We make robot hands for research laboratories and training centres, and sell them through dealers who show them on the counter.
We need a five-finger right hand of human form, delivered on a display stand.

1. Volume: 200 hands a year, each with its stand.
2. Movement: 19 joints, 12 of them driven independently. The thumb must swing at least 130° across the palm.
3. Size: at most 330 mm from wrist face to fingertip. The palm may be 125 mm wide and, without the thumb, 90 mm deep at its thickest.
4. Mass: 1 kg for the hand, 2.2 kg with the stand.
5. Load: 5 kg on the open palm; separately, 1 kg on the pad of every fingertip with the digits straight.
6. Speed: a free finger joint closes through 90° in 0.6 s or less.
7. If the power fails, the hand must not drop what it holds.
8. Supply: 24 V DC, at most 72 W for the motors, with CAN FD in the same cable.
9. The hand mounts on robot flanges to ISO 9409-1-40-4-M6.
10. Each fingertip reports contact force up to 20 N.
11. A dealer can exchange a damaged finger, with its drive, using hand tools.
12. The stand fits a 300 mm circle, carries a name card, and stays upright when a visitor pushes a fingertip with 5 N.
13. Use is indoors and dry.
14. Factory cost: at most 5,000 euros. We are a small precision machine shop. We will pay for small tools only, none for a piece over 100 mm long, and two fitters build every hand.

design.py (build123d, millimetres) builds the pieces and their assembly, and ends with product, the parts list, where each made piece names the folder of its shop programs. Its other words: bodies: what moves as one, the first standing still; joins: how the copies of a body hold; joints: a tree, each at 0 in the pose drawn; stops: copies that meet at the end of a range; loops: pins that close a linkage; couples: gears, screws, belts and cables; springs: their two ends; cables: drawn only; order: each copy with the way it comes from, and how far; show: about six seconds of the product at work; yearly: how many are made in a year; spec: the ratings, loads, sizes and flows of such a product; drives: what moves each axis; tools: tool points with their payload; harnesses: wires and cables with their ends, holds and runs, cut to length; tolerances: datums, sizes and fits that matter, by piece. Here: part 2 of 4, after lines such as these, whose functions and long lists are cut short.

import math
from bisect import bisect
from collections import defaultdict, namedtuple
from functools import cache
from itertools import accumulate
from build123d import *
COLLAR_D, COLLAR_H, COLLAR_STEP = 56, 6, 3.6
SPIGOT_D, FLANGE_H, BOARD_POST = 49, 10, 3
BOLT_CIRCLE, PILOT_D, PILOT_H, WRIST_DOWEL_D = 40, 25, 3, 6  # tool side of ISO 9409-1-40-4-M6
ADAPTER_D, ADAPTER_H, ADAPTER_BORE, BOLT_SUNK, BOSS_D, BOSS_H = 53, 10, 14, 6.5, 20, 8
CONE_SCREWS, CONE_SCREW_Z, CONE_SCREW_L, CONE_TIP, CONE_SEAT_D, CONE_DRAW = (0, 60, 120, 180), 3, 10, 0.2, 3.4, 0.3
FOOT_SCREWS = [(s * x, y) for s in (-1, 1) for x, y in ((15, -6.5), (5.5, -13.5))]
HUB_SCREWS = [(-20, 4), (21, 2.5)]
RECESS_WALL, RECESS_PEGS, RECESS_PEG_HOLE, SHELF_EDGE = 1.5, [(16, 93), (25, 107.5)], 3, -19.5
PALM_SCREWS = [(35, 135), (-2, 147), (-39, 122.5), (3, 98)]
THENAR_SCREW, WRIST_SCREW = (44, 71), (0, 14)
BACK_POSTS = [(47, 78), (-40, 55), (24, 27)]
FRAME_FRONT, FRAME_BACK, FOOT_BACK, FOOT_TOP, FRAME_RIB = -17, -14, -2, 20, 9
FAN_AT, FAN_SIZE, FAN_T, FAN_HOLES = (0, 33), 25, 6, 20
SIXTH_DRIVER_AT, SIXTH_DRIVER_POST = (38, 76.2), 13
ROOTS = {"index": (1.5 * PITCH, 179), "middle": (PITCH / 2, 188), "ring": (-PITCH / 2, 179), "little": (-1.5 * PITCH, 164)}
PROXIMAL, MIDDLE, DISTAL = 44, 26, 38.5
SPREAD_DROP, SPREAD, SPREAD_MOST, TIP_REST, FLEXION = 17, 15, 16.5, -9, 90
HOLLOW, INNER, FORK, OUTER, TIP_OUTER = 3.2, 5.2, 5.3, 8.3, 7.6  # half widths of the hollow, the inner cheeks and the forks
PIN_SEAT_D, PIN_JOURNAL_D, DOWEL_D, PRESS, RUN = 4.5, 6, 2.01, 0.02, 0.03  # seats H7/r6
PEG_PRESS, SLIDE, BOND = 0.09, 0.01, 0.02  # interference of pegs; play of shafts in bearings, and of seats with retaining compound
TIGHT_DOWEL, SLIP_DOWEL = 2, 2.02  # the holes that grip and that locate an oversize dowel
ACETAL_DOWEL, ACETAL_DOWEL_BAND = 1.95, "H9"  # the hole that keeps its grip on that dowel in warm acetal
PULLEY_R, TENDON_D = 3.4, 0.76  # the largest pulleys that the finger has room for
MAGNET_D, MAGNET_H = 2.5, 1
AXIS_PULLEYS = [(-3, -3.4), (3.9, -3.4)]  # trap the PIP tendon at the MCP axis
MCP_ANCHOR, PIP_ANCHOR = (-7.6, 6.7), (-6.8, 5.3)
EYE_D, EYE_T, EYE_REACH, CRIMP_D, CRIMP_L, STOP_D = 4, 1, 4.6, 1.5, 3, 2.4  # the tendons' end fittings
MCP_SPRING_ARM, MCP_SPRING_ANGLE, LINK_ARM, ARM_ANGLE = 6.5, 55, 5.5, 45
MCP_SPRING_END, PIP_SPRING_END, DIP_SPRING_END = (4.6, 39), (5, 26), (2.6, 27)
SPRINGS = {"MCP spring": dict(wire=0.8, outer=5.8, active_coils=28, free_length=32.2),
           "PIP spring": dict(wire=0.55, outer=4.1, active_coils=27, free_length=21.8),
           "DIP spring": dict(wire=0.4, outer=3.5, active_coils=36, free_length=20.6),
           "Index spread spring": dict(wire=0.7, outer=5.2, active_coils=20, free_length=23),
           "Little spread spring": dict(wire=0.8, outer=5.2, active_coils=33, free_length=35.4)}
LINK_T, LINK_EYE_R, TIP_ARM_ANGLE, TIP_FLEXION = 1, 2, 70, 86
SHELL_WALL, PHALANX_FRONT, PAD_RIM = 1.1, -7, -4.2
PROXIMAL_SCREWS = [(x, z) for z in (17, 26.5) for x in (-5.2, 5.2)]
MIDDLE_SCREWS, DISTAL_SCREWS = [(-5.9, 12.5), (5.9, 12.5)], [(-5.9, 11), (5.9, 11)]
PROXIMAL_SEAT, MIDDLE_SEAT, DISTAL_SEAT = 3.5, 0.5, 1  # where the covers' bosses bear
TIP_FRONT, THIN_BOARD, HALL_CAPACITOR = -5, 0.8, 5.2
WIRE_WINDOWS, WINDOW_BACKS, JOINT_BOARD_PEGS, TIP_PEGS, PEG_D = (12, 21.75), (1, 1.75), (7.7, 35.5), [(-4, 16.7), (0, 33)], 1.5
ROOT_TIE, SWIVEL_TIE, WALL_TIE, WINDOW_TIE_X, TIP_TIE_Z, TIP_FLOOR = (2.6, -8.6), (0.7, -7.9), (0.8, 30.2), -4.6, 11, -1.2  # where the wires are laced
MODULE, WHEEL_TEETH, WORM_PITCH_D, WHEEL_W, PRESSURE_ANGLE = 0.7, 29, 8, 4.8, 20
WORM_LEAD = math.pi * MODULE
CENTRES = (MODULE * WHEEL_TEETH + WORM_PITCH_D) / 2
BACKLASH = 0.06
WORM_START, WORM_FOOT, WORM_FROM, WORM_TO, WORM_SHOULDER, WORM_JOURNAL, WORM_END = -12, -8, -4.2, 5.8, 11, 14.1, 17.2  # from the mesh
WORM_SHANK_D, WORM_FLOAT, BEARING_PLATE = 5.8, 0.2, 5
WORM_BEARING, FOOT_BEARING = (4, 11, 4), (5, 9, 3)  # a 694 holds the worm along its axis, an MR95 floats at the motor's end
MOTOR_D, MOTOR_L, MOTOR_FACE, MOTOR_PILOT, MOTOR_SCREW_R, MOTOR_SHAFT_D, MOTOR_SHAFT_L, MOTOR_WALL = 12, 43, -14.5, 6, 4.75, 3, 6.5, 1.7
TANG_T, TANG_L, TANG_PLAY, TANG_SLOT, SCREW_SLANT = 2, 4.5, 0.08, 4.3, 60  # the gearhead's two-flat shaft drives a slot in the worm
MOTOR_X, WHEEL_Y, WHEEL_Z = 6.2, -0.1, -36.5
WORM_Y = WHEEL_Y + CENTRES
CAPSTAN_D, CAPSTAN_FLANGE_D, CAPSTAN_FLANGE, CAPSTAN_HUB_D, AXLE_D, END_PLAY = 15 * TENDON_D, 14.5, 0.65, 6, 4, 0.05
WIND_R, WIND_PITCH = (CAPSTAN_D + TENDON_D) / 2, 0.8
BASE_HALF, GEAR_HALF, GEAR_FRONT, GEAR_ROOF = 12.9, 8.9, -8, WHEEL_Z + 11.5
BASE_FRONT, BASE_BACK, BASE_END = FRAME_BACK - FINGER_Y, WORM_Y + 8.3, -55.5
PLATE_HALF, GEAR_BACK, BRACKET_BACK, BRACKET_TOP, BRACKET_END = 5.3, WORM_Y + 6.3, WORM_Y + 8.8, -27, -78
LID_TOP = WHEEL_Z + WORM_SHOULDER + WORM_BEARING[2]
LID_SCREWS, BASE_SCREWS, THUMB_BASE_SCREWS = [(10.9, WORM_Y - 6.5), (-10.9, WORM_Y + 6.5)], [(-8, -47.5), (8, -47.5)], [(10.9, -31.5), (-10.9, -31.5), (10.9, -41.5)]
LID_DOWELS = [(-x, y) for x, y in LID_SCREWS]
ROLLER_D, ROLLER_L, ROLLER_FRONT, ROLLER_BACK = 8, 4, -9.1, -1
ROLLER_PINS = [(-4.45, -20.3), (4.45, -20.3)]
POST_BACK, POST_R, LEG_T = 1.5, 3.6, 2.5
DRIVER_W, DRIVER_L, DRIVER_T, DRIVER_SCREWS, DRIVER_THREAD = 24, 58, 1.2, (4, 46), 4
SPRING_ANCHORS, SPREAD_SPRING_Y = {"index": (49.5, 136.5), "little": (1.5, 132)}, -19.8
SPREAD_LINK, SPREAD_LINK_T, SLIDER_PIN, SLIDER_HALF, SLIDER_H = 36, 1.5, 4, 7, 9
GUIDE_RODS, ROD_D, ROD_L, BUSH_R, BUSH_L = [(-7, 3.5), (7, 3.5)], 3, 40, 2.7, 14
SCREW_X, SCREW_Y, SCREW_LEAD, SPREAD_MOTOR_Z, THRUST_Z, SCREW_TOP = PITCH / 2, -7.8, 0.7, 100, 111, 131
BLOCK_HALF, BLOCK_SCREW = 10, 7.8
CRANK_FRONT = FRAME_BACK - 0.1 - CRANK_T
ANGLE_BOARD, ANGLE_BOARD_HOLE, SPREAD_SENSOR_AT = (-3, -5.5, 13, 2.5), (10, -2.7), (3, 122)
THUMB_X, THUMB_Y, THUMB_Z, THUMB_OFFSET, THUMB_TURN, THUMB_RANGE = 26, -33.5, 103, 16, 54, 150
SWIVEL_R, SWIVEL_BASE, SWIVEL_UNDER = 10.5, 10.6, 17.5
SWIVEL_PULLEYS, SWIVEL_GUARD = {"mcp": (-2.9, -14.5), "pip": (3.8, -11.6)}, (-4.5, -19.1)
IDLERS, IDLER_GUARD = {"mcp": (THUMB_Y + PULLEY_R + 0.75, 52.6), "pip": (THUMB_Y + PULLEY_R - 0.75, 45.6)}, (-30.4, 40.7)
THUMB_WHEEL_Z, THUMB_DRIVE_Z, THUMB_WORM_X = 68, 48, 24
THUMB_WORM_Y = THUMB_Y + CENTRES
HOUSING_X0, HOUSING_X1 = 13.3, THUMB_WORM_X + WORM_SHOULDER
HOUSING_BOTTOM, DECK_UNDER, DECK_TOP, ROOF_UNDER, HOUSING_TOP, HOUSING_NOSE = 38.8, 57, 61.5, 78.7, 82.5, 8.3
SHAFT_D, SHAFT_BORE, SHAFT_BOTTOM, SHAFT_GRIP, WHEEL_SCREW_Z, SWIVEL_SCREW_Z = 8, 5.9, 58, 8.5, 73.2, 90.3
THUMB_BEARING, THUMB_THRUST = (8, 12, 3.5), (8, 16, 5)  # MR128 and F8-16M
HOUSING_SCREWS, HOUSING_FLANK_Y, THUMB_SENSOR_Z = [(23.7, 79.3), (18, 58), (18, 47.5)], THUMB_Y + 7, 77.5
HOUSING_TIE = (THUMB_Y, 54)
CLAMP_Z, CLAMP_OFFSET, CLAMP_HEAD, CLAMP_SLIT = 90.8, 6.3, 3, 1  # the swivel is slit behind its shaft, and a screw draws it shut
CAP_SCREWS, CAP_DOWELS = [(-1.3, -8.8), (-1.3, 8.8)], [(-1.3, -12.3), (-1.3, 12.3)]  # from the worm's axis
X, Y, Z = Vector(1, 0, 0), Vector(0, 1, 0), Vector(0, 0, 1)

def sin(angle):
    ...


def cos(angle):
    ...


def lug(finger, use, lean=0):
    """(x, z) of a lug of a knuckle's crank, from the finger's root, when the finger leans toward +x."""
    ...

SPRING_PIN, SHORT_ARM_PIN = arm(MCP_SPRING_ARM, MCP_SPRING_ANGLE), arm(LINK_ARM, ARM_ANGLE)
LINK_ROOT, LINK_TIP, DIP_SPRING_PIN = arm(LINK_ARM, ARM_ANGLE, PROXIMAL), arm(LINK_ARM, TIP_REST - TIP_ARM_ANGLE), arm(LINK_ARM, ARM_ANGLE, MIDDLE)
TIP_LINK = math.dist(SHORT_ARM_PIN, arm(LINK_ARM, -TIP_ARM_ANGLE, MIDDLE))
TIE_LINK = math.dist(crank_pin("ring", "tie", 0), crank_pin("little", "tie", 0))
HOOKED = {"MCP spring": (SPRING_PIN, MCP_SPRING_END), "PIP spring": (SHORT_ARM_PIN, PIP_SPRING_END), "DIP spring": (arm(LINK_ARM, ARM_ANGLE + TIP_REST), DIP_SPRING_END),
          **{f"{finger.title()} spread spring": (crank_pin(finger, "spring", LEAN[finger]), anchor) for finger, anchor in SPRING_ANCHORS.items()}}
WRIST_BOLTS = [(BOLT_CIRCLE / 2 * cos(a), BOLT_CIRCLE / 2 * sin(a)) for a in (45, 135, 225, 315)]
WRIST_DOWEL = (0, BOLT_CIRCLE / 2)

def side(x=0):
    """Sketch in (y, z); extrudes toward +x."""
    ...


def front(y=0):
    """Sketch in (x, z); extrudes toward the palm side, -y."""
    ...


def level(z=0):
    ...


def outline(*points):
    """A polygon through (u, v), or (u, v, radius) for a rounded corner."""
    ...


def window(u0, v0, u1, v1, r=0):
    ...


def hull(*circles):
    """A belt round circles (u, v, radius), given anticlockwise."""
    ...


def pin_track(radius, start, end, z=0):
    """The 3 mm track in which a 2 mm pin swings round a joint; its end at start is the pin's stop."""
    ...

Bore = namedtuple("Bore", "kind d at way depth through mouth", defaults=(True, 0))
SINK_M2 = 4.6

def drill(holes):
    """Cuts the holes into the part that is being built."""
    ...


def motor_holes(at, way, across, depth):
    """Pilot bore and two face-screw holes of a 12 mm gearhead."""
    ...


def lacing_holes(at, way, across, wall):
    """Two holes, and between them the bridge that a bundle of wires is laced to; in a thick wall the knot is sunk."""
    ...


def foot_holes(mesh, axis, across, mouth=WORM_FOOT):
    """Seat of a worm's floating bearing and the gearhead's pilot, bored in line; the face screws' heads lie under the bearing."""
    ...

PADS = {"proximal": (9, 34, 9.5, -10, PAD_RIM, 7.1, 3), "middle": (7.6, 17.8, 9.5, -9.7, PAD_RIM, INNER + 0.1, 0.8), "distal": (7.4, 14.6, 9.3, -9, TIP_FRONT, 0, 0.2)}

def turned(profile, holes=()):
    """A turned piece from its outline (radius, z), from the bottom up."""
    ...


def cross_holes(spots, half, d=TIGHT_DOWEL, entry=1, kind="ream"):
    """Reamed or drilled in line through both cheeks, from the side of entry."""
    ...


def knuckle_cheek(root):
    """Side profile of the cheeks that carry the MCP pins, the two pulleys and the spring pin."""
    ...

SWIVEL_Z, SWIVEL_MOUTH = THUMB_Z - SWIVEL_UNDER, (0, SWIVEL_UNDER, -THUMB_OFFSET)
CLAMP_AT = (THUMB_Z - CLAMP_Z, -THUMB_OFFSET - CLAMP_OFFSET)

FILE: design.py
SWIVEL_HOLES = [*cross_holes([(0, 0)], INNER, PIN_SEAT_D), *cross_holes([*AXIS_PULLEYS, SPRING_PIN, SWIVEL_PULLEYS["mcp"], SWIVEL_GUARD], INNER),
                Bore("ream", TIGHT_DOWEL, (SWIVEL_R, *SWIVEL_PULLEYS["pip"]), -X, 2 * SWIVEL_R),
                Bore("tap", 3, (SWIVEL_R, THUMB_Z - SWIVEL_SCREW_Z, -THUMB_OFFSET), -X, 7.5),
                Bore("flat", 4.8, (SWIVEL_R, *CLAMP_AT), -X, SWIVEL_R - CLAMP_HEAD, False), Bore("flat", 2.7, (CLAMP_HEAD, *CLAMP_AT), -X, CLAMP_HEAD, False),
                Bore("tap", 2.5, (0, *CLAMP_AT), -X, 5.8, False), *lacing_holes((-INNER, *SWIVEL_TIE), X, Y, INNER - HOLLOW),
                Bore("drill", SHAFT_BORE, SWIVEL_MOUTH, -Y, SHAFT_GRIP + 1.5), Bore("seat", SHAFT_D, SWIVEL_MOUTH, -Y, SHAFT_GRIP, False),
                Bore("seat", THUMB_THRUST[1] + 0.2, SWIVEL_MOUTH, -Y, HOUSING_TOP + THUMB_THRUST[2] - SWIVEL_Z, False)]


def make_thumb_swivel(holes=SWIVEL_HOLES):
    with BuildPart() as swivel:
        with BuildSketch(front(SWIVEL_UNDER)):
            add(hull((0, -THUMB_OFFSET, SWIVEL_R), (0, -3.5, 4.5)))
        extrude(amount=SWIVEL_UNDER - 0.5)
        with BuildSketch(side()):  # seat for the root of the thumb
            add(outline((-5, -9), (SWIVEL_BASE, -9, 6), (SWIVEL_BASE, 10), (-5, 10)))
        extrude(amount=12, both=True, mode=Mode.SUBTRACT)
        with BuildSketch(side()):
            add(knuckle_cheek(-14))
            add(hull((*SWIVEL_PULLEYS["mcp"], 2.6), (*SWIVEL_GUARD, 2), (3, -18, 3), (3, -10, 3)))
            add(outline((0, -12), (12, -12), (12, -3), (0, -3)))
        extrude(amount=INNER, both=True)
        with BuildSketch(front(SWIVEL_UNDER - SHAFT_GRIP - 1.2)):  # room for pulleys, tendons and wires
            add(window(-HOLLOW, -THUMB_OFFSET - 7, HOLLOW, 12, 2.1))
        extrude(amount=20, mode=Mode.SUBTRACT)
        if holes:
            with BuildSketch(front(SWIVEL_UNDER)):
                add(window(-CLAMP_SLIT / 2, -THUMB_OFFSET - SWIVEL_R - 1, CLAMP_SLIT / 2, -THUMB_OFFSET))
            extrude(amount=SWIVEL_UNDER, mode=Mode.SUBTRACT)
        drill(holes)
    return swivel.part


PROXIMAL_HOLES = [*cross_holes([(0, 0), (0, PROXIMAL)], OUTER, PIN_JOURNAL_D), *cross_holes([LINK_ROOT, MCP_SPRING_END, MCP_ANCHOR], OUTER, ACETAL_DOWEL, kind="drill"),
                  *(Bore("flat", 2.4, (-OUTER, 0, z), X, 0.8, False) for z in (HALL_CAPACITOR, PROXIMAL - HALL_CAPACITOR)),
                  *lacing_holes((WINDOW_TIE_X, 5.5, WIRE_WINDOWS[0]), -Y, Z, 5.5 - WINDOW_BACKS[0]), *lacing_holes((-OUTER, *WALL_TIE), X, Y, OUTER - HOLLOW),
                  *(Bore("drill", 1.8, (x, PHALANX_FRONT, z), Y, PROXIMAL_SEAT - PHALANX_FRONT) for x, z in PROXIMAL_SCREWS)]


def make_proximal_phalanx(holes=PROXIMAL_HOLES):
    z0, z1, _, _, _, channel, bevel = PADS["proximal"]
    anchor_angle = math.degrees(math.atan2(*PIP_ANCHOR))
    with BuildPart() as link:
        with BuildSketch(side()):
            add(outline((-4, 0), (4.6, 0), (6.2, 3), (6.2, 8), (PROXIMAL_SEAT, 14), (PROXIMAL_SEAT, PROXIMAL), (-4.8, PROXIMAL), (PHALANX_FRONT, 34), (PHALANX_FRONT, 6)))
            add(hull((0, 0, 4.9), (*MCP_ANCHOR, 2.2)))
            add(hull((0, PROXIMAL, 4.9), (0, 32, 2.2), (*MCP_SPRING_END, 2.2), (*LINK_ROOT, 2.3)))
            add(pin_track(MCP_SPRING_ARM, MCP_SPRING_ANGLE, MCP_SPRING_ANGLE + FLEXION), mode=Mode.SUBTRACT)
            add(pin_track(math.hypot(*PIP_ANCHOR), anchor_angle - FLEXION, anchor_angle, PROXIMAL), mode=Mode.SUBTRACT)
        extrude(amount=OUTER, both=True)
        with BuildSketch(side(-OUTER), side(OUTER)):  # rebates for the pad's skirts
            add(outline((-12, z0), (PHALANX_FRONT + 0.3, z0, 1.6), (PAD_RIM, z0 + bevel - 0.3, 1.6), (PAD_RIM, z1 - bevel + 0.3, 1.6), (PHALANX_FRONT + 0.3, z1, 1.6), (-12, z1)))
        extrude(amount=OUTER - channel + 0.1, both=True, mode=Mode.SUBTRACT)
        with BuildSketch(front(10)):  # the two forks
            add(window(-FORK, -10, FORK, 4.5, 1.6))
            add(window(-HOLLOW, -10, HOLLOW, 9.8, 1.6))
            add(window(-FORK, 33.2, FORK, 60, 1.6))
            add(window(-HOLLOW, 22, HOLLOW, 40, 1.6))
        extrude(amount=22, mode=Mode.SUBTRACT)
        with BuildSketch(front(MCP_ANCHOR[0] + 1.8)):  # room for the knuckle, behind the anchor's ears
            add(window(-FORK, -10, FORK, 8, 1.6))
        extrude(amount=-15, mode=Mode.SUBTRACT)
        with BuildSketch(level()):  # the hollow over the web
            add(window(-HOLLOW, PHALANX_FRONT + 1.5, HOLLOW, 10))
        extrude(amount=PROXIMAL, mode=Mode.SUBTRACT)
        with BuildSketch(side(-OUTER)):
            for z, back in zip(WIRE_WINDOWS, WINDOW_BACKS):
                add(window(back - 3.5, z - 3.1, back, z + 3.1, 1.6))
        extrude(amount=OUTER - HOLLOW, mode=Mode.SUBTRACT)
        with BuildSketch(side(-OUTER)):
            with Locations(*((0, z) for z in JOINT_BOARD_PEGS)):
                Circle((PEG_D + PEG_PRESS) / 2)
        extrude(amount=-THIN_BOARD)
        drill(holes)
    return link.part


MIDDLE_HOLES = [*cross_holes([(0, 0), (0, MIDDLE)], INNER, PIN_SEAT_D), *cross_holes([PIP_ANCHOR, PIP_SPRING_END, DIP_SPRING_PIN], INNER),
                *(Bore("flat", 1.8, (x, PHALANX_FRONT, z), Y, MIDDLE_SEAT - PHALANX_FRONT + 0.3) for x, z in MIDDLE_SCREWS)]


def make_middle_phalanx(holes=MIDDLE_HOLES):
    with BuildPart() as link:
        with BuildSketch(side()):
            add(outline((-3, 0), (3.6, 0), (3.6, 7), (MIDDLE_SEAT, 9.8, 1.6), (MIDDLE_SEAT, 15.2, 1.6), (4, 20), (3, MIDDLE), (-3, MIDDLE), (-3.6, 20.5), (PHALANX_FRONT, 17.5), (PHALANX_FRONT, 5)))
            add(hull((0, 0, 3.9), (*PIP_ANCHOR, 2.2)))
            add(hull((0, MIDDLE, 3.9), (1.5, 20, 2.5), (*PIP_SPRING_END, 2.1), (*DIP_SPRING_PIN, 1.9)))
            add(pin_track(LINK_ARM, ARM_ANGLE, ARM_ANGLE + FLEXION), mode=Mode.SUBTRACT)
            add(pin_track(LINK_ARM, -TIP_ARM_ANGLE, -TIP_ARM_ANGLE - TIP_FLEXION, MIDDLE), mode=Mode.SUBTRACT)
        extrude(amount=INNER, both=True)
        with BuildSketch(side()):  # ears for pad and cover
            add(window(PAD_RIM, 10, MIDDLE_SEAT, 15))
        extrude(amount=8.2, both=True)
        with BuildSketch(side()):  # the hollow, round the web
            add(window(-10, -6, 10, MIDDLE + 8))
            add(window(-10, 8.5, PHALANX_FRONT + 1.6, 17), mode=Mode.SUBTRACT)
        extrude(amount=HOLLOW, both=True, mode=Mode.SUBTRACT)
        drill(holes)
    return link.part


DISTAL_HOLES = [*cross_holes([(0, 0)], TIP_OUTER, PIN_JOURNAL_D), *cross_holes([LINK_TIP], TIP_OUTER, DOWEL_D + RUN), *cross_holes([DIP_SPRING_END], TIP_OUTER, ACETAL_DOWEL, kind="drill"),
                *lacing_holes((0, TIP_FRONT, TIP_TIE_Z), Y, X, TIP_FLOOR - TIP_FRONT),
                *(Bore("drill", 1.8, (x, TIP_FRONT, z), Y, DISTAL_SEAT - TIP_FRONT) for x, z in DISTAL_SCREWS)]


def make_distal_phalanx(holes=DISTAL_HOLES):
    with BuildPart() as link:
        with BuildSketch(side()):
            add(outline((TIP_FRONT, 3), (3, 2), (DISTAL_SEAT, 8.5), (DISTAL_SEAT, 28), (-1, 35.2), (TIP_FRONT, 35.2)))
            add(hull((0, 0, 4.7), (TIP_FRONT, 5, 0), (*LINK_TIP, 2.2)))
            add(hull((0, 20, 0), (*DIP_SPRING_END, 2), (-1, 35.2, 0)))
        extrude(amount=TIP_OUTER, both=True)
        with BuildSketch(front(10)):
            add(outline((-TIP_OUTER, -6), (TIP_OUTER, -6), (TIP_OUTER, 14), (5.6, 35.2, 5), (-5.6, 35.2, 5), (-TIP_OUTER, 14)))
            add(window(-FORK, -10, FORK, 7.8, 1.6), mode=Mode.SUBTRACT)
            add(window(-4.2, 18.3, 4.2, 31, 1.6), mode=Mode.SUBTRACT)  # room for the tactile board's parts
        extrude(amount=20, mode=Mode.INTERSECT)
        with BuildSketch(level(5)):  # wire way
            add(window(-1.6, TIP_FLOOR, 1.6, 6))
        extrude(amount=15, mode=Mode.SUBTRACT)
        with BuildSketch(front(TIP_FRONT)):
            with Locations(*TIP_PEGS):
                Circle((PEG_D + PEG_PRESS) / 2)
        extrude(amount=THIN_BOARD)
        drill(holes)
    return link.part


def pin_profile(grip, journal):
    """A stepped pin: pressed in to its shoulder below z = 0, running above it."""
    a, b = (PIN_SEAT_D + PRESS) / 2, (PIN_JOURNAL_D - RUN) / 2
    return [(a - 0.1, -grip), (a, 0.15 - grip), (a, 0), (b, 0), (b, journal)]


def puller_thread(profile):
    """An M3 screw in it draws the pin."""
    return Bore("tap", 3, (0, 0, profile[0][1]), Z, profile[-1][1] - profile[0][1])


RIM_GAP = 0.5  # between a sensor pin and its board: twice the end float and the tolerances together
JOINT_PIN, SENSOR_PIN = pin_profile(INNER - HOLLOW, OUTER - 0.1 - INNER), pin_profile(INNER - HOLLOW, OUTER - RIM_GAP - INNER)
SPREAD_PIN = pin_profile(ROLLER_FRONT - BASE_FRONT, LEG_T + 0.1)
HALL_CUP = Bore("flat", 4.8, (0, 0, SENSOR_PIN[-1][1]), -Z, 1.1, False)  # the journal runs on round the Hall sensor
MAGNET_POCKET = Bore("flat", MAGNET_D + 0.05, HALL_CUP.at, -Z, HALL_CUP.depth + MAGNET_H, False)


def make_joint_pin():
    return turned(JOINT_PIN, [puller_thread(JOINT_PIN)])


def make_sensor_pin():
    return turned(SENSOR_PIN, [HALL_CUP, MAGNET_POCKET])


def make_spread_pin():
    return turned(SPREAD_PIN, [puller_thread(SPREAD_PIN)])


PULLEY_HALF, PULLEY_HUB_R, PULLEY_RIM, PULLEY_GROOVE, GROOVE_R, PULLEY_BORE = HOLLOW - 0.1, 1.5, 0.9, 0.4, 0.5, 2.05


def make_pulley():
    half = [(PULLEY_R, PULLEY_RIM), (PULLEY_HUB_R, PULLEY_RIM), (PULLEY_HUB_R, PULLEY_HALF)]
    with BuildPart() as sheave:
        add(turned([(r, -z) for r, z in half[::-1]] + half, [Bore("ream", PULLEY_BORE, (0, 0, PULLEY_HALF), -Z, 2 * PULLEY_HALF)]))
        Torus(PULLEY_R - PULLEY_GROOVE + GROOVE_R, GROOVE_R, mode=Mode.SUBTRACT)
    return sheave.part


def link_outline(length, eye, shank):
    with BuildSketch() as plate:
        with Locations((0, 0), (length, 0)):
            Circle(eye)
        add(window(0, -shank, length, shank))
        fillet([v for v in plate.vertices() if abs(abs(v.Y) - shank) < 1e-6], 2)
    return plate.sketch


# Links: length, radius of the eyes, half width, thickness, the two holes
LINKS = {"tip": (TIP_LINK, LINK_EYE_R, 1.3, LINK_T, (DOWEL_D + RUN, TIGHT_DOWEL)), "spread": (SPREAD_LINK, 2.9, 1.8, SPREAD_LINK_T, (3, 3)), "tie": (TIE_LINK, 2.9, 1.8, SPREAD_LINK_T, (3, 3))}


def flat_link(length, eye, shank, thickness, holes):
    with BuildPart() as link:
        extrude(link_outline(length, eye, shank), amount=thickness)
        drill([Bore("ream", d, (x, 0, 0), Z, thickness) for x, d in zip((0, length), holes)])
    return link.part


def make_tip_link():
    return flat_link(*LINKS["tip"])


def make_spread_link():
    return flat_link(*LINKS["spread"])


def make_tie_link():
    return flat_link(*LINKS["tie"])


def tube(bore, outside, length):
    with BuildPart() as ring:
        with BuildSketch():
            Circle(outside / 2)
            if bore:
                Circle(bore / 2, mode=Mode.SUBTRACT)
        extrude(amount=length)
    return ring.part


def over_hooks(piece, distance):
    """A spring's length on pins that far apart: its hooks bear on their far sides."""
    return round(distance + DOWEL_D + SPRINGS[piece]["wire"], 2)


def fitted_length(piece):
    return over_hooks(piece, math.dist(*HOOKED[piece]))


def spring(piece):
    """The room that a spring takes, with its pins' ways through the hooks."""
    wire, outer, length = SPRINGS[piece]["wire"], SPRINGS[piece]["outer"], fitted_length(piece)
    hook = over_hooks(piece, 0) / 2
    with BuildPart() as coil:
        add(tube(outer - 2 * wire, outer, length))
        drill([Bore("drill", DOWEL_D + RUN, (0, -outer, z), Y, 2 * outer) for z in (hook, length - hook)])
    return coil.part


def make_mcp_spring():
    return spring("MCP spring")


def make_pip_spring():
    return spring("PIP spring")


def make_dip_spring():
    return spring("DIP spring")


def make_index_spread_spring():
    return spring("Index spread spring")


def make_little_spread_spring():
    return spring("Little spread spring")


# ---------------------------------------------------------------- tendon drives

WORM_R, WORM_ROOT_R, HOB_R = (WORM_PITCH_D / 2 + k * MODULE for k in (1, -1.25, 1.25))
FLANK_SLOPE = math.tan(math.radians(PRESSURE_ANGLE))
WORM_ROOT_W = WORM_LEAD / 2 - 2.5 * MODULE * FLANK_SLOPE
WORM_RELIEF, WORM_RELIEF_R, WORM_THREAD, WORM_WAY = 0.8, 1.15, 3, 2 * WORM_R + 0.3
WORM_JOURNAL_R, WORM_FOOT_R = ((bore - SLIDE) / 2 for bore, _, _ in (WORM_BEARING, FOOT_BEARING))
WHEEL_PITCH_R = MODULE * WHEEL_TEETH / 2
WHEEL_R, THROAT_R = WHEEL_PITCH_R + 1.5 * MODULE, WORM_PITCH_D / 2 - MODULE
WORM_FOOT_PROFILE = [(WORM_FOOT_R - 0.3, WORM_START), (WORM_FOOT_R, WORM_START + 0.3), (WORM_FOOT_R, WORM_FOOT + WORM_FLOAT), (WORM_SHANK_D / 2, WORM_FOOT + WORM_FLOAT)]


def tang_slot():
    with BuildPart(mode=Mode.PRIVATE) as slot:
        with BuildSketch(side()):
            with Locations((0, WORM_START)):
                SlotCenterToCenter(2 * TANG_SLOT, TANG_T + TANG_PLAY, rotation=90)
        extrude(amount=WORM_R, both=True)
    return slot.part


def make_worm():
    """Hardened and polished; it runs between two bearings, in lithium grease with MoS2."""
    shank, thread = WORM_SHANK_D / 2, WORM_THREAD / 2
    blank = turned([*WORM_FOOT_PROFILE, (shank, WORM_FROM), (WORM_R, WORM_FROM), (WORM_R, WORM_TO), (shank, WORM_TO),
                    (shank, WORM_SHOULDER), (WORM_JOURNAL_R, WORM_SHOULDER), (WORM_JOURNAL_R, WORM_JOURNAL - 0.1), (WORM_JOURNAL_R - 0.1, WORM_JOURNAL), (WORM_RELIEF_R, WORM_JOURNAL),
                    (WORM_RELIEF_R, WORM_JOURNAL + WORM_RELIEF), (thread, WORM_JOURNAL + WORM_RELIEF), (thread, WORM_END - 0.3), (thread - 0.3, WORM_END)])
    mouth = WORM_ROOT_W / 2 + (WORM_R + 0.1 - WORM_ROOT_R) * FLANK_SLOPE
    with BuildPart() as groove:
        with BuildLine():
            Helix(WORM_LEAD, WORM_LEAD, WORM_R)
        with BuildSketch(Plane.XZ):
            add(outline((WORM_ROOT_R, -WORM_ROOT_W / 2), (WORM_R + 0.1, -mouth), (WORM_R + 0.1, mouth), (WORM_ROOT_R, WORM_ROOT_W / 2)))
        sweep(is_frenet=True)
    with BuildPart() as worm:
        add(blank)
        for turn in range(-3, 3):
            add(Pos(0, 0, (turn + 0.5) * WORM_LEAD) * groove.part, mode=Mode.SUBTRACT)
        add(tang_slot(), mode=Mode.SUBTRACT)
    return worm.part


def flank_point(r, z, s):
    """The point of a wheel's flank at radius r, z from its middle: the furthest that the worm's thread sweeps toward side s of a gap on +x."""
    reach, angles = math.acos(min((CENTRES - math.sqrt(HOB_R**2 - z**2)) / r, 1)), []
    for turn in (reach * k / 40 for k in range(-40, 41)):
        height = CENTRES - r * math.cos(turn)
        half = (WORM_LEAD / 2 + BACKLASH) / 2 - (math.hypot(height, z) - WORM_PITCH_D / 2) * FLANK_SLOPE
        angles.append(s * turn + (half + s * (MODULE / 2 * math.atan2(z, height) - r * math.sin(turn))) / WHEEL_PITCH_R)
    return Vector(r * math.cos(max(angles)), s * r * math.sin(max(angles)), z)


def gap_section(z):
    root, out = CENTRES - math.sqrt(HOB_R**2 - z**2), WHEEL_R + 0.2
    left, right = ([flank_point(root + (out - root) * (k / 5) ** 1.5, z, s) for k in range(6)] for s in (-1, 1))
    flank = lambda points: Edge.make_spline(points, parameters=list(range(6)))
    return Wire([flank(left), Edge.make_line(left[-1], right[-1]), flank(right[::-1]), Edge.make_line(right[0], left[0])])


@cache
def toothed_rim():
    """A throated worm wheel about z = 0, with a tooth on +x. Its flanks wrap 74 degrees of the worm and bear on it along a line."""
    gap = Solid.make_loft([gap_section((WHEEL_W / 2 + 0.2) * k / 3) for k in range(-3, 4)])
    with BuildPart(mode=Mode.PRIVATE) as rim:
        with BuildSketch(Plane.XZ):
            add(window(0, -WHEEL_W / 2, WHEEL_R, WHEEL_W / 2))
            with Locations((CENTRES, 0)):
                Circle(THROAT_R, mode=Mode.SUBTRACT)
        revolve(axis=Axis.Z)
        add([Rot(0, 0, (k + 0.5) * 360 / WHEEL_TEETH) * gap for k in range(WHEEL_TEETH)], mode=Mode.SUBTRACT)
    return rim.part


# A capstan wheel's z runs outward from the middle of its axle
WHEEL_INSIDE, WHEEL_OUTSIDE, CAPSTAN_END = MOTOR_X - WHEEL_W / 2, MOTOR_X + WHEEL_W / 2, GEAR_HALF - END_PLAY
WHEEL_WEB, RIM_INSIDE_R = WHEEL_INSIDE + 1.6, 7.4
# The rope leaves the drum along its tangent, into a curved slot that ends at the pocket of its ball stop, so that it passes no edge.
# There is a slot for each way of winding
CRIMP_ANGLE = -900  # two turns at least stay on the drum
STOP_R, STOP_POCKET, STOP_Z, BOLLARD_R, ANCHOR_SLOT, ANCHOR_FLOOR = 3.9, 2.5, WHEEL_INSIDE - WIND_PITCH / 2, 3, 1.6, WHEEL_INSIDE - WIND_PITCH
BOLLARD_AT, SLOT_R = CAPSTAN_D / 2 - BOLLARD_R - 0.05, BOLLARD_R + ANCHOR_SLOT / 2
SLOT_ANGLE = math.degrees(math.acos((BOLLARD_AT**2 + STOP_R**2 - SLOT_R**2) / (2 * BOLLARD_AT * STOP_R)))
SLOT_ENDS = {s: ((BOLLARD_AT + SLOT_R) * cos(SLOT_ANGLE), s * (BOLLARD_AT + SLOT_R) * sin(SLOT_ANGLE)) for s in (-1, 1)}
STOP_HOLE = Bore("flat", STOP_POCKET, (STOP_R, 0, CAPSTAN_END), -Z, CAPSTAN_END - STOP_Z + STOP_D / 2, False)
AXLE_HALF, AXLE_R, AXLE_LAND_R, AXLE_LAND = BASE_HALF - 0.1, (AXLE_D - RUN) / 2, (AXLE_D + PRESS) / 2, GEAR_HALF + 0.5
AXLE_PROFILE = [(AXLE_R - 0.3, -AXLE_HALF), (AXLE_R, 0.3 - AXLE_HALF), (AXLE_R, AXLE_LAND), (AXLE_LAND_R, AXLE_LAND), (AXLE_LAND_R, AXLE_HALF)]


def anchor_recess():
    """The hollow of the wheel's outer face, and the rope's two slots through its web."""
    with BuildPart(mode=Mode.PRIVATE) as recess:
        with BuildSketch(level(WHEEL_WEB)):
            Circle(RIM_INSIDE_R)
            Circle(CAPSTAN_HUB_D / 2, mode=Mode.SUBTRACT)
        extrude(amount=WHEEL_W)
        with BuildSketch(level(ANCHOR_FLOOR)):
            for s, end in SLOT_ENDS.items():
                SlotArc(Edge.make_tangent_arc(end, (sin(SLOT_ANGLE), -s * cos(SLOT_ANGLE)), (STOP_R, 0)), ANCHOR_SLOT)
        extrude(amount=WHEEL_WEB - ANCHOR_FLOOR)
    return recess.part


def make_capstan_wheel():
    """Its bronze bore is its bearing."""
    flange, drum, hub = CAPSTAN_FLANGE_D / 2, CAPSTAN_D / 2, CAPSTAN_HUB_D / 2
    with BuildPart() as wheel:
        add(turned([(flange, END_PLAY), (flange, CAPSTAN_FLANGE), (drum, CAPSTAN_FLANGE), (drum, MOTOR_X), (hub, MOTOR_X), (hub, CAPSTAN_END)]))
        add(Pos(0, 0, MOTOR_X) * toothed_rim())
        add(anchor_recess(), mode=Mode.SUBTRACT)
        drill([Bore("ream", AXLE_D, (0, 0, 0), Z, GEAR_HALF), STOP_HOLE])
    return wheel.part


def make_capstan_axle():
    """Hardened and ground; a short land is pressed into one cheek, and a punch drives it out from the other."""
    return turned(AXLE_PROFILE)


# Plain sleeves: bore, outside, length
EYE_SPACER, GUIDE_ROLLER = (PULLEY_BORE, 2 * PULLEY_HUB_R, HOLLOW - EYE_T / 2 - 0.05), (PULLEY_BORE, ROLLER_D, ROLLER_L)


def make_eye_spacer():
    return tube(*EYE_SPACER)


def make_guide_roller():
    return tube(*GUIDE_ROLLER)


PLATE_UNDER, CHEEK_FOOT = WHEEL_Z + MOTOR_FACE, WHEEL_Z + WORM_FOOT
FACE_SCREWS = {s: Vector(s * sin(SCREW_SLANT), cos(SCREW_SLANT)) for s in (-1, 1)}
BRACKET_SCREW, BRACKET_HALF, SADDLE_L = (0, BRACKET_BACK - 0.5, PLATE_UNDER + 2.4), 7, 8
PLATE_HOLES = [*(h for s, across in FACE_SCREWS.items() for h in foot_holes((s * MOTOR_X, WORM_Y, WHEEL_Z), Z, across)),
               *(Bore(kind, d, (x, y, CHEEK_FOOT), -Z, CHEEK_FOOT - PLATE_UNDER) for kind, d, spots in (("drill", 2.2, LID_SCREWS), ("ream", TIGHT_DOWEL, LID_DOWELS)) for x, y in spots),
               Bore("tap", 2, (0, WORM_Y + PLATE_HALF, BRACKET_SCREW[2]), -Y, 3.9, False)]
BRACKET_HOLES = [Bore("drill", 2.2, (0, BRACKET_BACK, BRACKET_SCREW[2]), -Y, BRACKET_BACK - WORM_Y - PLATE_HALF, mouth=5.5),
                 *(Bore("tap", 2, (0, BRACKET_BACK, BRACKET_TOP - down), -Y, DRIVER_THREAD) for down in DRIVER_SCREWS)]


def make_motor_plate(holes=PLATE_HOLES):
    """The gear case's end cover. It holds the worms' second bearings, and the gearheads' faces bear on it, so that their screws and their heat are on metal."""
    ear = BASE_BACK - WORM_Y
    corner = [(GEAR_HALF, PLATE_HALF, 1.6), (GEAR_HALF, ear, 0.5), (BASE_HALF, ear, 0.5)]
    with BuildPart() as plate:
        with BuildSketch(level(PLATE_UNDER)):
            add(outline(*((s * x, WORM_Y + t * y, r) for s, t in ((1, -1), (1, 1), (-1, 1), (-1, -1)) for x, y, r in corner[::-s * t])))
        extrude(amount=CHEEK_FOOT - PLATE_UNDER)
        drill(holes)
    return plate.part


def make_motor_bracket(holes=BRACKET_HOLES):
    """Both motors lie side by side in its saddle, and it carries their driver clear of all metal."""
    with BuildPart() as bracket:
        with BuildSketch(front(BRACKET_BACK)):
            add(outline((-BRACKET_HALF, CHEEK_FOOT, 1), (-BRACKET_HALF, BRACKET_END), (BRACKET_HALF, BRACKET_END), (BRACKET_HALF, CHEEK_FOOT, 1),
                        (2.5, CHEEK_FOOT, 3.1), (2.5, BRACKET_TOP - 1.5, 2), (-2.5, BRACKET_TOP - 1.5, 2), (-2.5, CHEEK_FOOT, 3.1)))
        extrude(amount=DRIVER_THREAD)
        with BuildSketch(side()):  # seat for the motor plate, and an air gap along the motors
            add(window(WORM_Y, BRACKET_END + SADDLE_L, WORM_Y + PLATE_HALF, CHEEK_FOOT + 0.1))
            add(window(WORM_Y, BRACKET_END + SADDLE_L, GEAR_BACK, PLATE_UNDER + 0.1))
        extrude(amount=BRACKET_HALF, both=True, mode=Mode.SUBTRACT)
        with BuildSketch(level(BRACKET_END)):
            with Locations((-MOTOR_X, WORM_Y), (MOTOR_X, WORM_Y)):
                Circle(MOTOR_D / 2 + 0.05)
        extrude(amount=SADDLE_L, mode=Mode.SUBTRACT)
        drill(holes)
    return bracket.part


def thrust_seat(at, way):
    """Seat of a worm's bearing, with the shoulder that takes its thrust."""
    _, outside, width = WORM_BEARING
    return [Bore("flat", WORM_WAY, at, way, BEARING_PLATE), Bore("seat", outside + BOND, at, way, width, False, outside + 0.3)]

def base_holes(screws):
    return [*(h for s in (-1, 1) for h in thrust_seat((s * MOTOR_X, WORM_Y, LID_TOP), -Z)), *cross_holes([(WHEEL_Y, WHEEL_Z)], BASE_HALF, AXLE_D),
            *(Bore("tap", 2, (x, y, CHEEK_FOOT), Z, 6.2, False) for x, y in LID_SCREWS), *(Bore("ream", SLIP_DOWEL, (x, y, CHEEK_FOOT), Z, 5.8, False) for x, y in LID_DOWELS),
            *(Bore("tap", 2, (x, BASE_FRONT, z), Y, GEAR_FRONT - BASE_FRONT, abs(x) < GEAR_HALF) for x, z in screws)]


FINGER_BASE_HOLES = [*base_holes(BASE_SCREWS), Bore("ream", PIN_SEAT_D, (0, BASE_FRONT, -SPREAD_DROP), Y, POST_BACK - BASE_FRONT, mouth=PIN_SEAT_D + 0.2),
                     *(Bore("ream", TIGHT_DOWEL, (x, BASE_FRONT, z), Y, POST_BACK - BASE_FRONT) for x, z in ROLLER_PINS),
                     Bore("tap", 2, (0, BASE_FRONT, lug("middle", "lock")[1]), Y, GEAR_FRONT - BASE_FRONT)]
THUMB_BASE_HOLES = base_holes(THUMB_BASE_SCREWS)


def gear_case():
    """A lid for the worms' bearings, two cheeks for the wheels' axle, and the front plate that is screwed to the frame. It is open at the back."""
    with BuildPart() as case:
        with BuildSketch(side()):
            add(window(BASE_FRONT, CHEEK_FOOT, BASE_BACK, LID_TOP))
            add(window(WORM_Y - 4.6, CHEEK_FOOT + 2, WORM_Y + 4.4, LID_TOP - BEARING_PLATE - 1, 3.2), mode=Mode.SUBTRACT)  # for greasing the worms
        extrude(amount=BASE_HALF, both=True)
        for back, roof in ((BASE_BACK + 5, LID_TOP - BEARING_PLATE), (WORM_Y - 6.5, GEAR_ROOF)):
            with BuildSketch(level(CHEEK_FOOT)):
                add(outline((-GEAR_HALF, GEAR_FRONT), (GEAR_HALF, GEAR_FRONT), (GEAR_HALF, back, 3.1), (-GEAR_HALF, back, 3.1)))
            extrude(amount=roof - CHEEK_FOOT, mode=Mode.SUBTRACT)
        with BuildSketch(level(CHEEK_FOOT)):  # the worms' way in
            with Locations((-MOTOR_X, WORM_Y), (MOTOR_X, WORM_Y)):
                Circle(WORM_WAY / 2)
        extrude(amount=LID_TOP - BEARING_PLATE - CHEEK_FOOT, mode=Mode.SUBTRACT)
    return case.part


def make_finger_base(holes=FINGER_BASE_HOLES):
    (left, z), (right, _) = ROLLER_PINS
    with BuildPart() as base:
        add(gear_case())
        with BuildSketch(front(GEAR_FRONT)):  # the front plate runs on down the frame
            add(outline((-BASE_HALF, CHEEK_FOOT), (-6, BASE_END, 3), (6, BASE_END, 3), (BASE_HALF, CHEEK_FOOT)))
        extrude(amount=GEAR_FRONT - BASE_FRONT)
        with BuildSketch(front(GEAR_FRONT)):  # the wheels' rims stand in it
            for s in (-1, 1):
                add(window(s * (WHEEL_INSIDE - 0.4), WHEEL_Z - 9.1, s * GEAR_HALF, WHEEL_Z + 9.1, 1.6))
        extrude(amount=GEAR_FRONT - BASE_FRONT, mode=Mode.SUBTRACT)
        with BuildSketch(front(POST_BACK)):  # posts for the spread pins and the rollers
            add(hull((left - 2.5, LID_TOP, 0), (right + 2.5, LID_TOP, 0), (right, z, 2.2), (0, -SPREAD_DROP, POST_R), (left, z, 2.2)))
        extrude(amount=POST_BACK - BASE_FRONT)
        with BuildSketch(level(GEAR_ROOF)):  # the tendons' way through the lid
            add(window(-10, ROLLER_FRONT, 10, ROLLER_BACK, 1.6))
        extrude(amount=15, mode=Mode.SUBTRACT)
        drill(holes)
    return base.part


def make_thumb_base(holes=THUMB_BASE_HOLES):
    with BuildPart() as base:
        add(gear_case())
        with BuildSketch(front(GEAR_FRONT)):  # the tendons leave toward the palm side
            add(window(-GEAR_HALF, CHEEK_FOOT - 5, GEAR_HALF, LID_TOP))
        extrude(amount=GEAR_FRONT - BASE_FRONT, mode=Mode.SUBTRACT)
        with BuildSketch(side()):  # it carries no finger, so the lid ends at the bearings
            add(window(BASE_FRONT, LID_TOP - 7, WORM_Y - 8, LID_TOP))
        extrude(amount=BASE_HALF, both=True, mode=Mode.SUBTRACT)
        drill(holes)
    return base.part


# ---------------------------------------------------------------- thumb rotation

HOUSING_HOLES = [Bore("flat", 10.6, (THUMB_X, THUMB_Y, HOUSING_TOP), -Z, HOUSING_TOP - DECK_UNDER + 0.1, False),
                 Bore("seat", THUMB_BEARING[1] + BOND, (THUMB_X, THUMB_Y, HOUSING_TOP), -Z, HOUSING_TOP - DECK_TOP + THUMB_BEARING[2], False, 12.3),
                 *foot_holes((THUMB_WORM_X, THUMB_WORM_Y, THUMB_WHEEL_Z), X, Z, WORM_SHOULDER),
                 Bore("seat", WORM_WAY, (HOUSING_X1, THUMB_WORM_Y, THUMB_WHEEL_Z), -X, WORM_SHOULDER - WORM_FOOT, False),
                 *lacing_holes((HOUSING_X1, *HOUSING_TIE), -X, Y, HOUSING_X1 - THUMB_X - HOLLOW),
                 *(Bore("ream", TIGHT_DOWEL, (HOUSING_X1, y, z), -X, HOUSING_X1 - HOUSING_X0) for y, z in (*IDLERS.values(), IDLER_GUARD)),
                 *(Bore(kind, d, (HOUSING_X1, THUMB_WORM_Y + u, THUMB_WHEEL_Z + v), -X, 3.8, False) for kind, d, spots in (("tap", 2, CAP_SCREWS), ("ream", SLIP_DOWEL, CAP_DOWELS)) for u, v in spots),
                 *(Bore("tap", 2, (x, FRAME_FRONT, z), -Y, 3.8, False) for x, z in HOUSING_SCREWS)]
# The angle sensor lies on the housing's slanted flank, with its chip where that comes nearest to the ring magnet
FLANK_CORNER = Vector(HOUSING_X0 - THUMB_X, HOUSING_FLANK_Y - THUMB_Y)
FLANK_WAY = FLANK_CORNER.normalized().rotate(Axis.Z, math.degrees(math.acos(HOUSING_NOSE / FLANK_CORNER.length)))
SENSOR_SEAT = Plane(Vector(THUMB_X, THUMB_Y, THUMB_SENSOR_Z) + FLANK_WAY * HOUSING_NOSE, x_dir=FLANK_WAY.cross(Z), z_dir=FLANK_WAY)
FLANK_HOLES = [Bore("tap", 2, SENSOR_SEAT.from_local_coords(ANGLE_BOARD_HOLE), -FLANK_WAY, 3.9, False)]


def make_thumb_housing(holes=HOUSING_HOLES + FLANK_HOLES):
    with BuildPart() as housing:
        with BuildSketch(level(HOUSING_BOTTOM)):
            add(hull((HOUSING_X1, FRAME_FRONT, 0), (HOUSING_X0, FRAME_FRONT, 0), (HOUSING_X0, HOUSING_FLANK_Y, 0), (THUMB_X, THUMB_Y, HOUSING_NOSE), (HOUSING_X1, THUMB_Y - 1, 0)))
        extrude(amount=HOUSING_TOP - HOUSING_BOTTOM)
        with BuildSketch(side(HOUSING_X0)):  # room for the wheel, the wire's way out, and the idlers' cheeks
            add(window(-50, DECK_TOP, THUMB_Y + 7.7, ROOF_UNDER, 2.1))
            add(outline((-50, DECK_UNDER), (-50, HOUSING_BOTTOM), (THUMB_Y + 2.2, HOUSING_BOTTOM), (THUMB_Y - 1, 43), (THUMB_Y - 1, 48, 4.1), (THUMB_Y - 2.5, 52), (THUMB_Y - 2.5, DECK_UNDER, 2.1)))
            add(outline((THUMB_Y + 4.5, HOUSING_BOTTOM), (FRAME_FRONT, HOUSING_BOTTOM), (FRAME_FRONT, HOUSING_BOTTOM + 5)))
        extrude(amount=25, mode=Mode.SUBTRACT)
        with BuildSketch(side(THUMB_WORM_X + WORM_FOOT)):  # the wheel's way to the worm
            add(window(-35, THUMB_WHEEL_Z - 3, THUMB_WORM_Y, THUMB_WHEEL_Z + 3, 2.1))
        extrude(amount=25, mode=Mode.SUBTRACT)
        with BuildSketch(side(THUMB_WORM_X + MOTOR_FACE)):  # boss for the gearhead and the worm's second bearing; it reaches into the frame's window
            add(window(THUMB_WORM_Y - PLATE_HALF, THUMB_WHEEL_Z - 6.9, FRAME_FRONT, THUMB_WHEEL_Z + 6.9))
            add(window(FRAME_FRONT, THUMB_WHEEL_Z - 5.9, THUMB_WORM_Y + PLATE_HALF, THUMB_WHEEL_Z + 5.9))
        extrude(amount=WORM_FOOT - MOTOR_FACE)
        with BuildSketch(side(HOUSING_X1)):  # bridge that backs the worm's thrust bearing
            add(window(FRAME_FRONT, THUMB_WHEEL_Z - 5.9, THUMB_WORM_Y + 5.9, THUMB_WHEEL_Z + 5.9))
        extrude(amount=-2.5)
        with BuildSketch(level(HOUSING_BOTTOM)):
            add(window(THUMB_X - HOLLOW, -50, THUMB_X + HOLLOW, 0))
        extrude(amount=DECK_UNDER - HOUSING_BOTTOM, mode=Mode.SUBTRACT)
        drill(holes)
    return housing.part


CAP_HOLES = [*thrust_seat((0, 0, 0), Z), *(Bore("drill", 2.2, (x, y, 0), Z, BEARING_PLATE) for x, y in CAP_SCREWS), *(Bore("ream", TIGHT_DOWEL, (x, y, 0), Z, BEARING_PLATE) for x, y in CAP_DOWELS)]


def make_worm_cap(holes=CAP_HOLES):
    """It shuts the worm's bearing in against the housing, for thrust both ways."""
    with BuildPart() as cap:
        with BuildSketch() as plate:
            Circle(WORM_BEARING[1] / 2 + 1)
            add(hull(*((x, y, 2.2) for x, y in CAP_DOWELS)))
            fillet([v for v in plate.vertices() if 1 < abs(v.Y) < 7], 2.1)
        extrude(amount=BEARING_PLATE)
        drill(holes)
    return cap.part


SHAFT_TOP, SHAFT_R, DOG_D, DOG_L, DOG_SCREW_L = SWIVEL_Z + SHAFT_GRIP - 0.2, (SHAFT_D - SLIDE) / 2, 2, 1, 4
DOG_HOLES = [Bore("drill", DOG_D + 0.05, (SHAFT_D / 2, 0, z), -X, 1.6) for z in (WHEEL_SCREW_Z, SWIVEL_SCREW_Z)]  # the set screws' points clock wheel and swivel
SHAFT_PROFILE = [(SHAFT_R - 0.3, SHAFT_BOTTOM), (SHAFT_R, SHAFT_BOTTOM + 0.3), (SHAFT_R, SHAFT_TOP - 0.3), (SHAFT_R - 0.3, SHAFT_TOP)]
SHAFT_MOUTH = SHAFT_BORE + 1  # flared and tumbled for the wires' sleeve


def make_thumb_shaft():
    ends = [Bore("drill", SHAFT_BORE, (0, 0, z), into, SHAFT_TOP - SHAFT_BOTTOM, mouth=SHAFT_MOUTH) for z, into in ((SHAFT_BOTTOM, Z), (SHAFT_TOP, -Z))]
    return turned(SHAFT_PROFILE, [*ends, *DOG_HOLES])


# The wheel stands clear of the lower bearing, so that the tendons' pull goes through the thrust bearing alone.
# Retaining compound, fed in through the set screw's hole, bonds it to the shaft without play: 1 MPa at peak torque
THUMB_WHEEL_BORE = SHAFT_D + BOND
THUMB_HUB_R, THUMB_HUB_TOP, THUMB_NECK_R, THUMB_WHEEL_FOOT, THUMB_WHEEL_TOP = 6.5, 75.5, 4.9, DECK_TOP + 0.3, ROOF_UNDER - 0.05
THUMB_WHEEL_SCREW = Bore("tap", 3, (THUMB_HUB_R, 0, WHEEL_SCREW_Z), -X, 3.5)


def make_thumb_wheel():
    with BuildPart() as wheel:
        with BuildSketch(level(THUMB_WHEEL_FOOT)):
            Circle(THUMB_NECK_R)
        extrude(amount=THUMB_WHEEL_TOP - THUMB_WHEEL_FOOT)
        with BuildSketch(level(THUMB_WHEEL_Z)):
            Circle(THUMB_HUB_R)
        extrude(amount=THUMB_HUB_TOP - THUMB_WHEEL_Z)
        add(Pos(0, 0, THUMB_WHEEL_Z) * toothed_rim())
        drill([Bore("ream", THUMB_WHEEL_BORE, (0, 0, DECK_TOP), Z, 20), THUMB_WHEEL_SCREW])
    return wheel.part


# ---------------------------------------------------------------- spread drive

LEAD_SCREW = [(2.75, SPREAD_MOTOR_Z + 1.2), (2.75, THRUST_Z), (2, THRUST_Z), (2, SCREW_TOP - 0.5), (1.5, SCREW_TOP)]
BLOCK_FOOT, SHAFT_SOCKET = FRAME_BACK - SCREW_Y, 5.8


def make_lead_screw():
    return turned(LEAD_SCREW, [Bore("ream", MOTOR_SHAFT_D, (0, 0, LEAD_SCREW[0][1]), Z, SHAFT_SOCKET, False)])


def block_feet(z):
    return [Bore("tap", 2, (s * BLOCK_SCREW, BLOCK_FOOT, z), Y, 3.8, False) for s in (-1, 1)]


def rod_holes(top, depth, d=ROD_D):
    return [Bore("ream", d, (x, y, top), -Z, depth) for x, y in GUIDE_RODS]


MOUNT_HOLES = [*motor_holes((0, 0, 4), -Z, X, 4), *rod_holes(4, 4, ROD_D - PRESS), *block_feet(2)]
THRUST_KEEPER = (0, 6.2)
THRUST_HOLES = [Bore("drill", 7.5, (0, 0, 5), -Z, 5), Bore("seat", 9 + BOND, (0, 0, 5), -Z, 4, False, 9.4), Bore("tap", 2, (*THRUST_KEEPER, 5), -Z, 5), *rod_holes(5, 5), *block_feet(2.5)]


def spread_block(height, holes):
    with BuildPart() as block:
        with BuildSketch():
            add(outline((-BLOCK_HALF, BLOCK_FOOT), (BLOCK_HALF, BLOCK_FOOT), (BLOCK_HALF, 8.3, 5), (-BLOCK_HALF, 8.3, 5)))
        extrude(amount=height)
        drill(holes)
    return block.part


def make_motor_mount(holes=MOUNT_HOLES):
    return spread_block(4, holes)


def make_bearing_block(holes=THRUST_HOLES):
    return spread_block(5, holes)


SLIDER_FRONT = CRANK_FRONT - SCREW_Y
SLIDER_MAGNET = (-SLIDER_HALF, SLIDER_FRONT + 2.2, -2.5)
SLIDER_HOLES = [Bore("tap", 4, (0, 0, SLIDER_H / 2), -Z, SLIDER_H), *(Bore("tap", 2, (s * SLIDER_PIN, SLIDER_FRONT, 0), Y, 3.5, False) for s in (-1, 1)),
                *rod_holes(BUSH_L - SLIDER_H / 2, BUSH_L, ROD_D + RUN), Bore("flat", MAGNET_D + 0.05, SLIDER_MAGNET, X, MAGNET_H, False)]


def make_slider(holes=SLIDER_HOLES):
    """Two long bushes on the guide rods take the links' moment off the screw."""
    with BuildPart() as slider:
        with BuildSketch():
            add(window(-SLIDER_HALF, SLIDER_FRONT, SLIDER_HALF, 4))
        extrude(amount=SLIDER_H / 2, both=True)
        with BuildSketch(level(-SLIDER_H / 2)):
            with Locations(*GUIDE_RODS):
                Circle(BUSH_R)
        extrude(amount=BUSH_L)
        drill(holes)
    return slider.part


# ---------------------------------------------------------------- frame and wrist

SEAT_DROP, RIB_DROP = 37.5, 50  # the frame's edge under each knuckle, and the ends of its ribs under the outer two
MODULE_SCREWS = {finger: [(x + u, z + v) for u, v in BASE_SCREWS] for finger, (x, z) in ROOTS.items()}
THUMB_DRIVE_X = THUMB_X + WIND_R - WHEEL_Z
MODULE_SCREWS["thumb"] = [(THUMB_DRIVE_X + v, THUMB_DRIVE_Z - u) for u, v in THUMB_BASE_SCREWS]
MOUNT_SCREWS, THRUST_SCREWS = ([(SCREW_X + s * BLOCK_SCREW, z) for s in (-1, 1)] for z in (SPREAD_MOTOR_Z + 2, THRUST_Z + 1.5))
SIXTH_DRIVER_SCREWS = [(SIXTH_DRIVER_AT[0] - down, SIXTH_DRIVER_AT[1]) for down in DRIVER_SCREWS]
FAN_SCREWS = [(FAN_AT[0] + s * FAN_HOLES / 2, FAN_AT[1] + FAN_HOLES / 2) for s in (-1, 1)]
SPREAD_SENSOR_SCREW = (SPREAD_SENSOR_AT[0] + ANGLE_BOARD_HOLE[1], SPREAD_SENSOR_AT[1] - ANGLE_BOARD_HOLE[0])
FAN_WIRE_HOLE, THUMB_WIRE_HOLE = (-18, 33), (46.6, 58)
FRAME_T = FRAME_BACK - FRAME_FRONT
FRAME_HOLES = [*(Bore("drill", 2.2, (x, FRAME_FRONT, z), Y, FRAME_T, mouth=SINK_M2) for x, z in [*sum(MODULE_SCREWS.values(), []), *MOUNT_SCREWS, *THRUST_SCREWS]),
               *(Bore("drill", 2.2, (x, FRAME_BACK, z), -Y, FRAME_T, mouth=SINK_M2) for x, z in HOUSING_SCREWS),
               *(Bore("tap", 1.6, (x, FRAME_FRONT, z), Y, FRAME_T) for x, z in [*PALM_SCREWS, THENAR_SCREW]),
               *(Bore("tap", 2, (x, FRAME_FRONT, z), Y, FRAME_T) for x, z in [*FAN_SCREWS, SPREAD_SENSOR_SCREW]),
               *(Bore("tap", 2, (x, FRAME_BACK + SIXTH_DRIVER_POST, z), -Y, DRIVER_THREAD + 0.5, False) for x, z in SIXTH_DRIVER_SCREWS),
               *(Bore("drill", RECESS_PEG_HOLE, (x, FRAME_FRONT, z), Y, FRAME_T) for x, z in RECESS_PEGS),
               *(Bore("drill", 2.4, (x, FRAME_FRONT, z), Y, FRAME_T) for x, z in BACK_POSTS),
               *(Bore("ream", TIGHT_DOWEL, (x, FRAME_FRONT, z), Y, FRAME_T) for x, z in SPRING_ANCHORS.values()),
               Bore("tap", 2.5, (WRIST_SCREW[0], FRAME_FRONT, WRIST_SCREW[1]), Y, 4, False),
               *(Bore("tap", 3, (x, y, FLANGE_H), Z, 7.2, False) for x, y in FOOT_SCREWS)]


def make_palm_frame(holes=FRAME_HOLES):
    seat = {finger: z - SEAT_DROP for finger, (_, z) in ROOTS.items()}
    index_end, little_end = (ROOTS[finger][1] - RIB_DROP for finger in ("index", "little"))
    thumb_side = [(18, FLANGE_H), (18, 15, 4), (44.2, 34, 20), (52, 56, 20)]
    little_side = [(-52.5, 62, 20), (-49, 51, 20), (-18, FOOT_TOP, 4), (-18, FLANGE_H)]
    with BuildPart() as frame:
        with BuildSketch(front(FRAME_BACK)):
            add(outline(*thumb_side, (52, seat["index"], 2), (23.5, seat["index"], 3.2), (23.5, seat["middle"], 2), (-4.8, seat["middle"], 2),
                        (-4.8, seat["ring"], 3.2), (-27, seat["ring"], 2), (-27, seat["little"], 3.2), (-52.5, seat["little"], 2), *little_side))
            for opening in (window(-43, THUMB_WHEEL_Z - 6.15, 41.5, THUMB_WHEEL_Z + 6.15, 1.6),  # thumb motor
                            window(SCREW_X - SLIDER_HALF - 0.4, 116.5, SCREW_X + SLIDER_HALF + 0.4, 132.5, 1.6),  # slider
                            window(THUMB_X - 2.1, 42, THUMB_X + 2.1, 53, 2.05),  # thumb tendons
                            window(-20, 82, -2, 93, 3.2),  # sensor cables
                            window(-46, 80, -28, 103, 3.2), window(29, 88, 46, 118, 3.2)):
                add(opening, mode=Mode.SUBTRACT)
            with Locations(FAN_AT):
                Circle(11.5, mode=Mode.SUBTRACT)
            with Locations(FAN_WIRE_HOLE, THUMB_WIRE_HOLE):
                Circle(2.3, mode=Mode.SUBTRACT)
        extrude(amount=FRAME_T)
        with BuildSketch(front(FRAME_BACK + FRAME_RIB)):  # a rib runs unbroken along each edge, from the foot to the outer finger's base
            add(outline((-50, little_end), (-52.5, little_end), *little_side, (-15.5, FLANGE_H), (-15.5, FOOT_TOP + 1), (-46.8, 52.4, 17), (-50, 62.4, 17)))
            add(outline(*thumb_side, (52, index_end), (50.2, index_end), (50.2, 56.5, 18), (42.4, 35.5, 18), (18, 18, 1.6), (18, 43), (15.5, 43), (15.5, FLANGE_H)))
        extrude(amount=FRAME_RIB)
        with BuildSketch(front(FOOT_BACK)):
            add(window(-18, FLANGE_H, 18, FOOT_TOP))
        extrude(amount=FOOT_BACK - FRAME_BACK)
        with BuildSketch(front(FRAME_BACK + SIXTH_DRIVER_POST)):
            with Locations(*SIXTH_DRIVER_SCREWS):
                Circle(2)
        extrude(amount=SIXTH_DRIVER_POST)
        drill(holes)
    return frame.part


# The adapter is bolted to the robot first. The hand then goes over its boss and dowel, and four cone-point screws,
# which stand a little higher than their seats, draw the two faces together
FOOT_HEAD, CONE_THREAD_FROM = 6.3, 19
CONE_WAYS = [Vector(cos(a), sin(a), 0) for a in CONE_SCREWS]
CONE_SEATS = [Bore("drill", 1.2, out * BOSS_D / 2 + Z * (CONE_SCREW_Z - CONE_DRAW), -out, 4, mouth=CONE_SEAT_D) for out in CONE_WAYS]
CONE_HOLES = [h for out in CONE_WAYS for h in (Bore("drill", 4.2, out * COLLAR_D / 2 + Z * CONE_SCREW_Z, -out, COLLAR_D / 2 - CONE_THREAD_FROM, False),
                                               Bore("tap", 4, out * CONE_THREAD_FROM + Z * CONE_SCREW_Z, -out, CONE_THREAD_FROM - BOSS_D / 2 + 0.3))]
ADAPTER_HOLES = [*(h for x, y in WRIST_BOLTS for h in (Bore("drill", 6.6, (x, y, 0), -Z, ADAPTER_H), Bore("flat", 11, (x, y, 0), -Z, BOLT_SUNK, False))),
                 Bore("ream", WRIST_DOWEL_D - PRESS, (*WRIST_DOWEL, 0), -Z, ADAPTER_H), Bore("drill", ADAPTER_BORE, (0, 0, BOSS_H), -Z, BOSS_H + ADAPTER_H + PILOT_H)]
FLANGE_HOLES = [Bore("ream", WRIST_DOWEL_D, (*WRIST_DOWEL, 0), Z, FLANGE_H, mouth=6.6), Bore("seat", BOSS_D, (0, 0, 0), Z, FLANGE_H + 0.3, mouth=BOSS_D + 0.8),
                *(h for x, y in FOOT_SCREWS for h in (Bore("drill", 3.4, (x, y, 0), Z, FLANGE_H), Bore("flat", 6, (x, y, 0), Z, FOOT_HEAD, False))),
                *(Bore("tap", 2, (x, y, FLANGE_H + BOARD_POST), -Z, 3.6, False) for x, y in HUB_SCREWS)]


def make_wrist_adapter(holes=ADAPTER_HOLES + CONE_SEATS):
    spigot, plate, boss = (PILOT_D - RUN) / 2, ADAPTER_D / 2, (BOSS_D - RUN) / 2
    return turned([(spigot, -ADAPTER_H - PILOT_H), (spigot, -ADAPTER_H), (plate, -ADAPTER_H), (plate, 0), (boss, 0), (boss, BOSS_H)], holes)
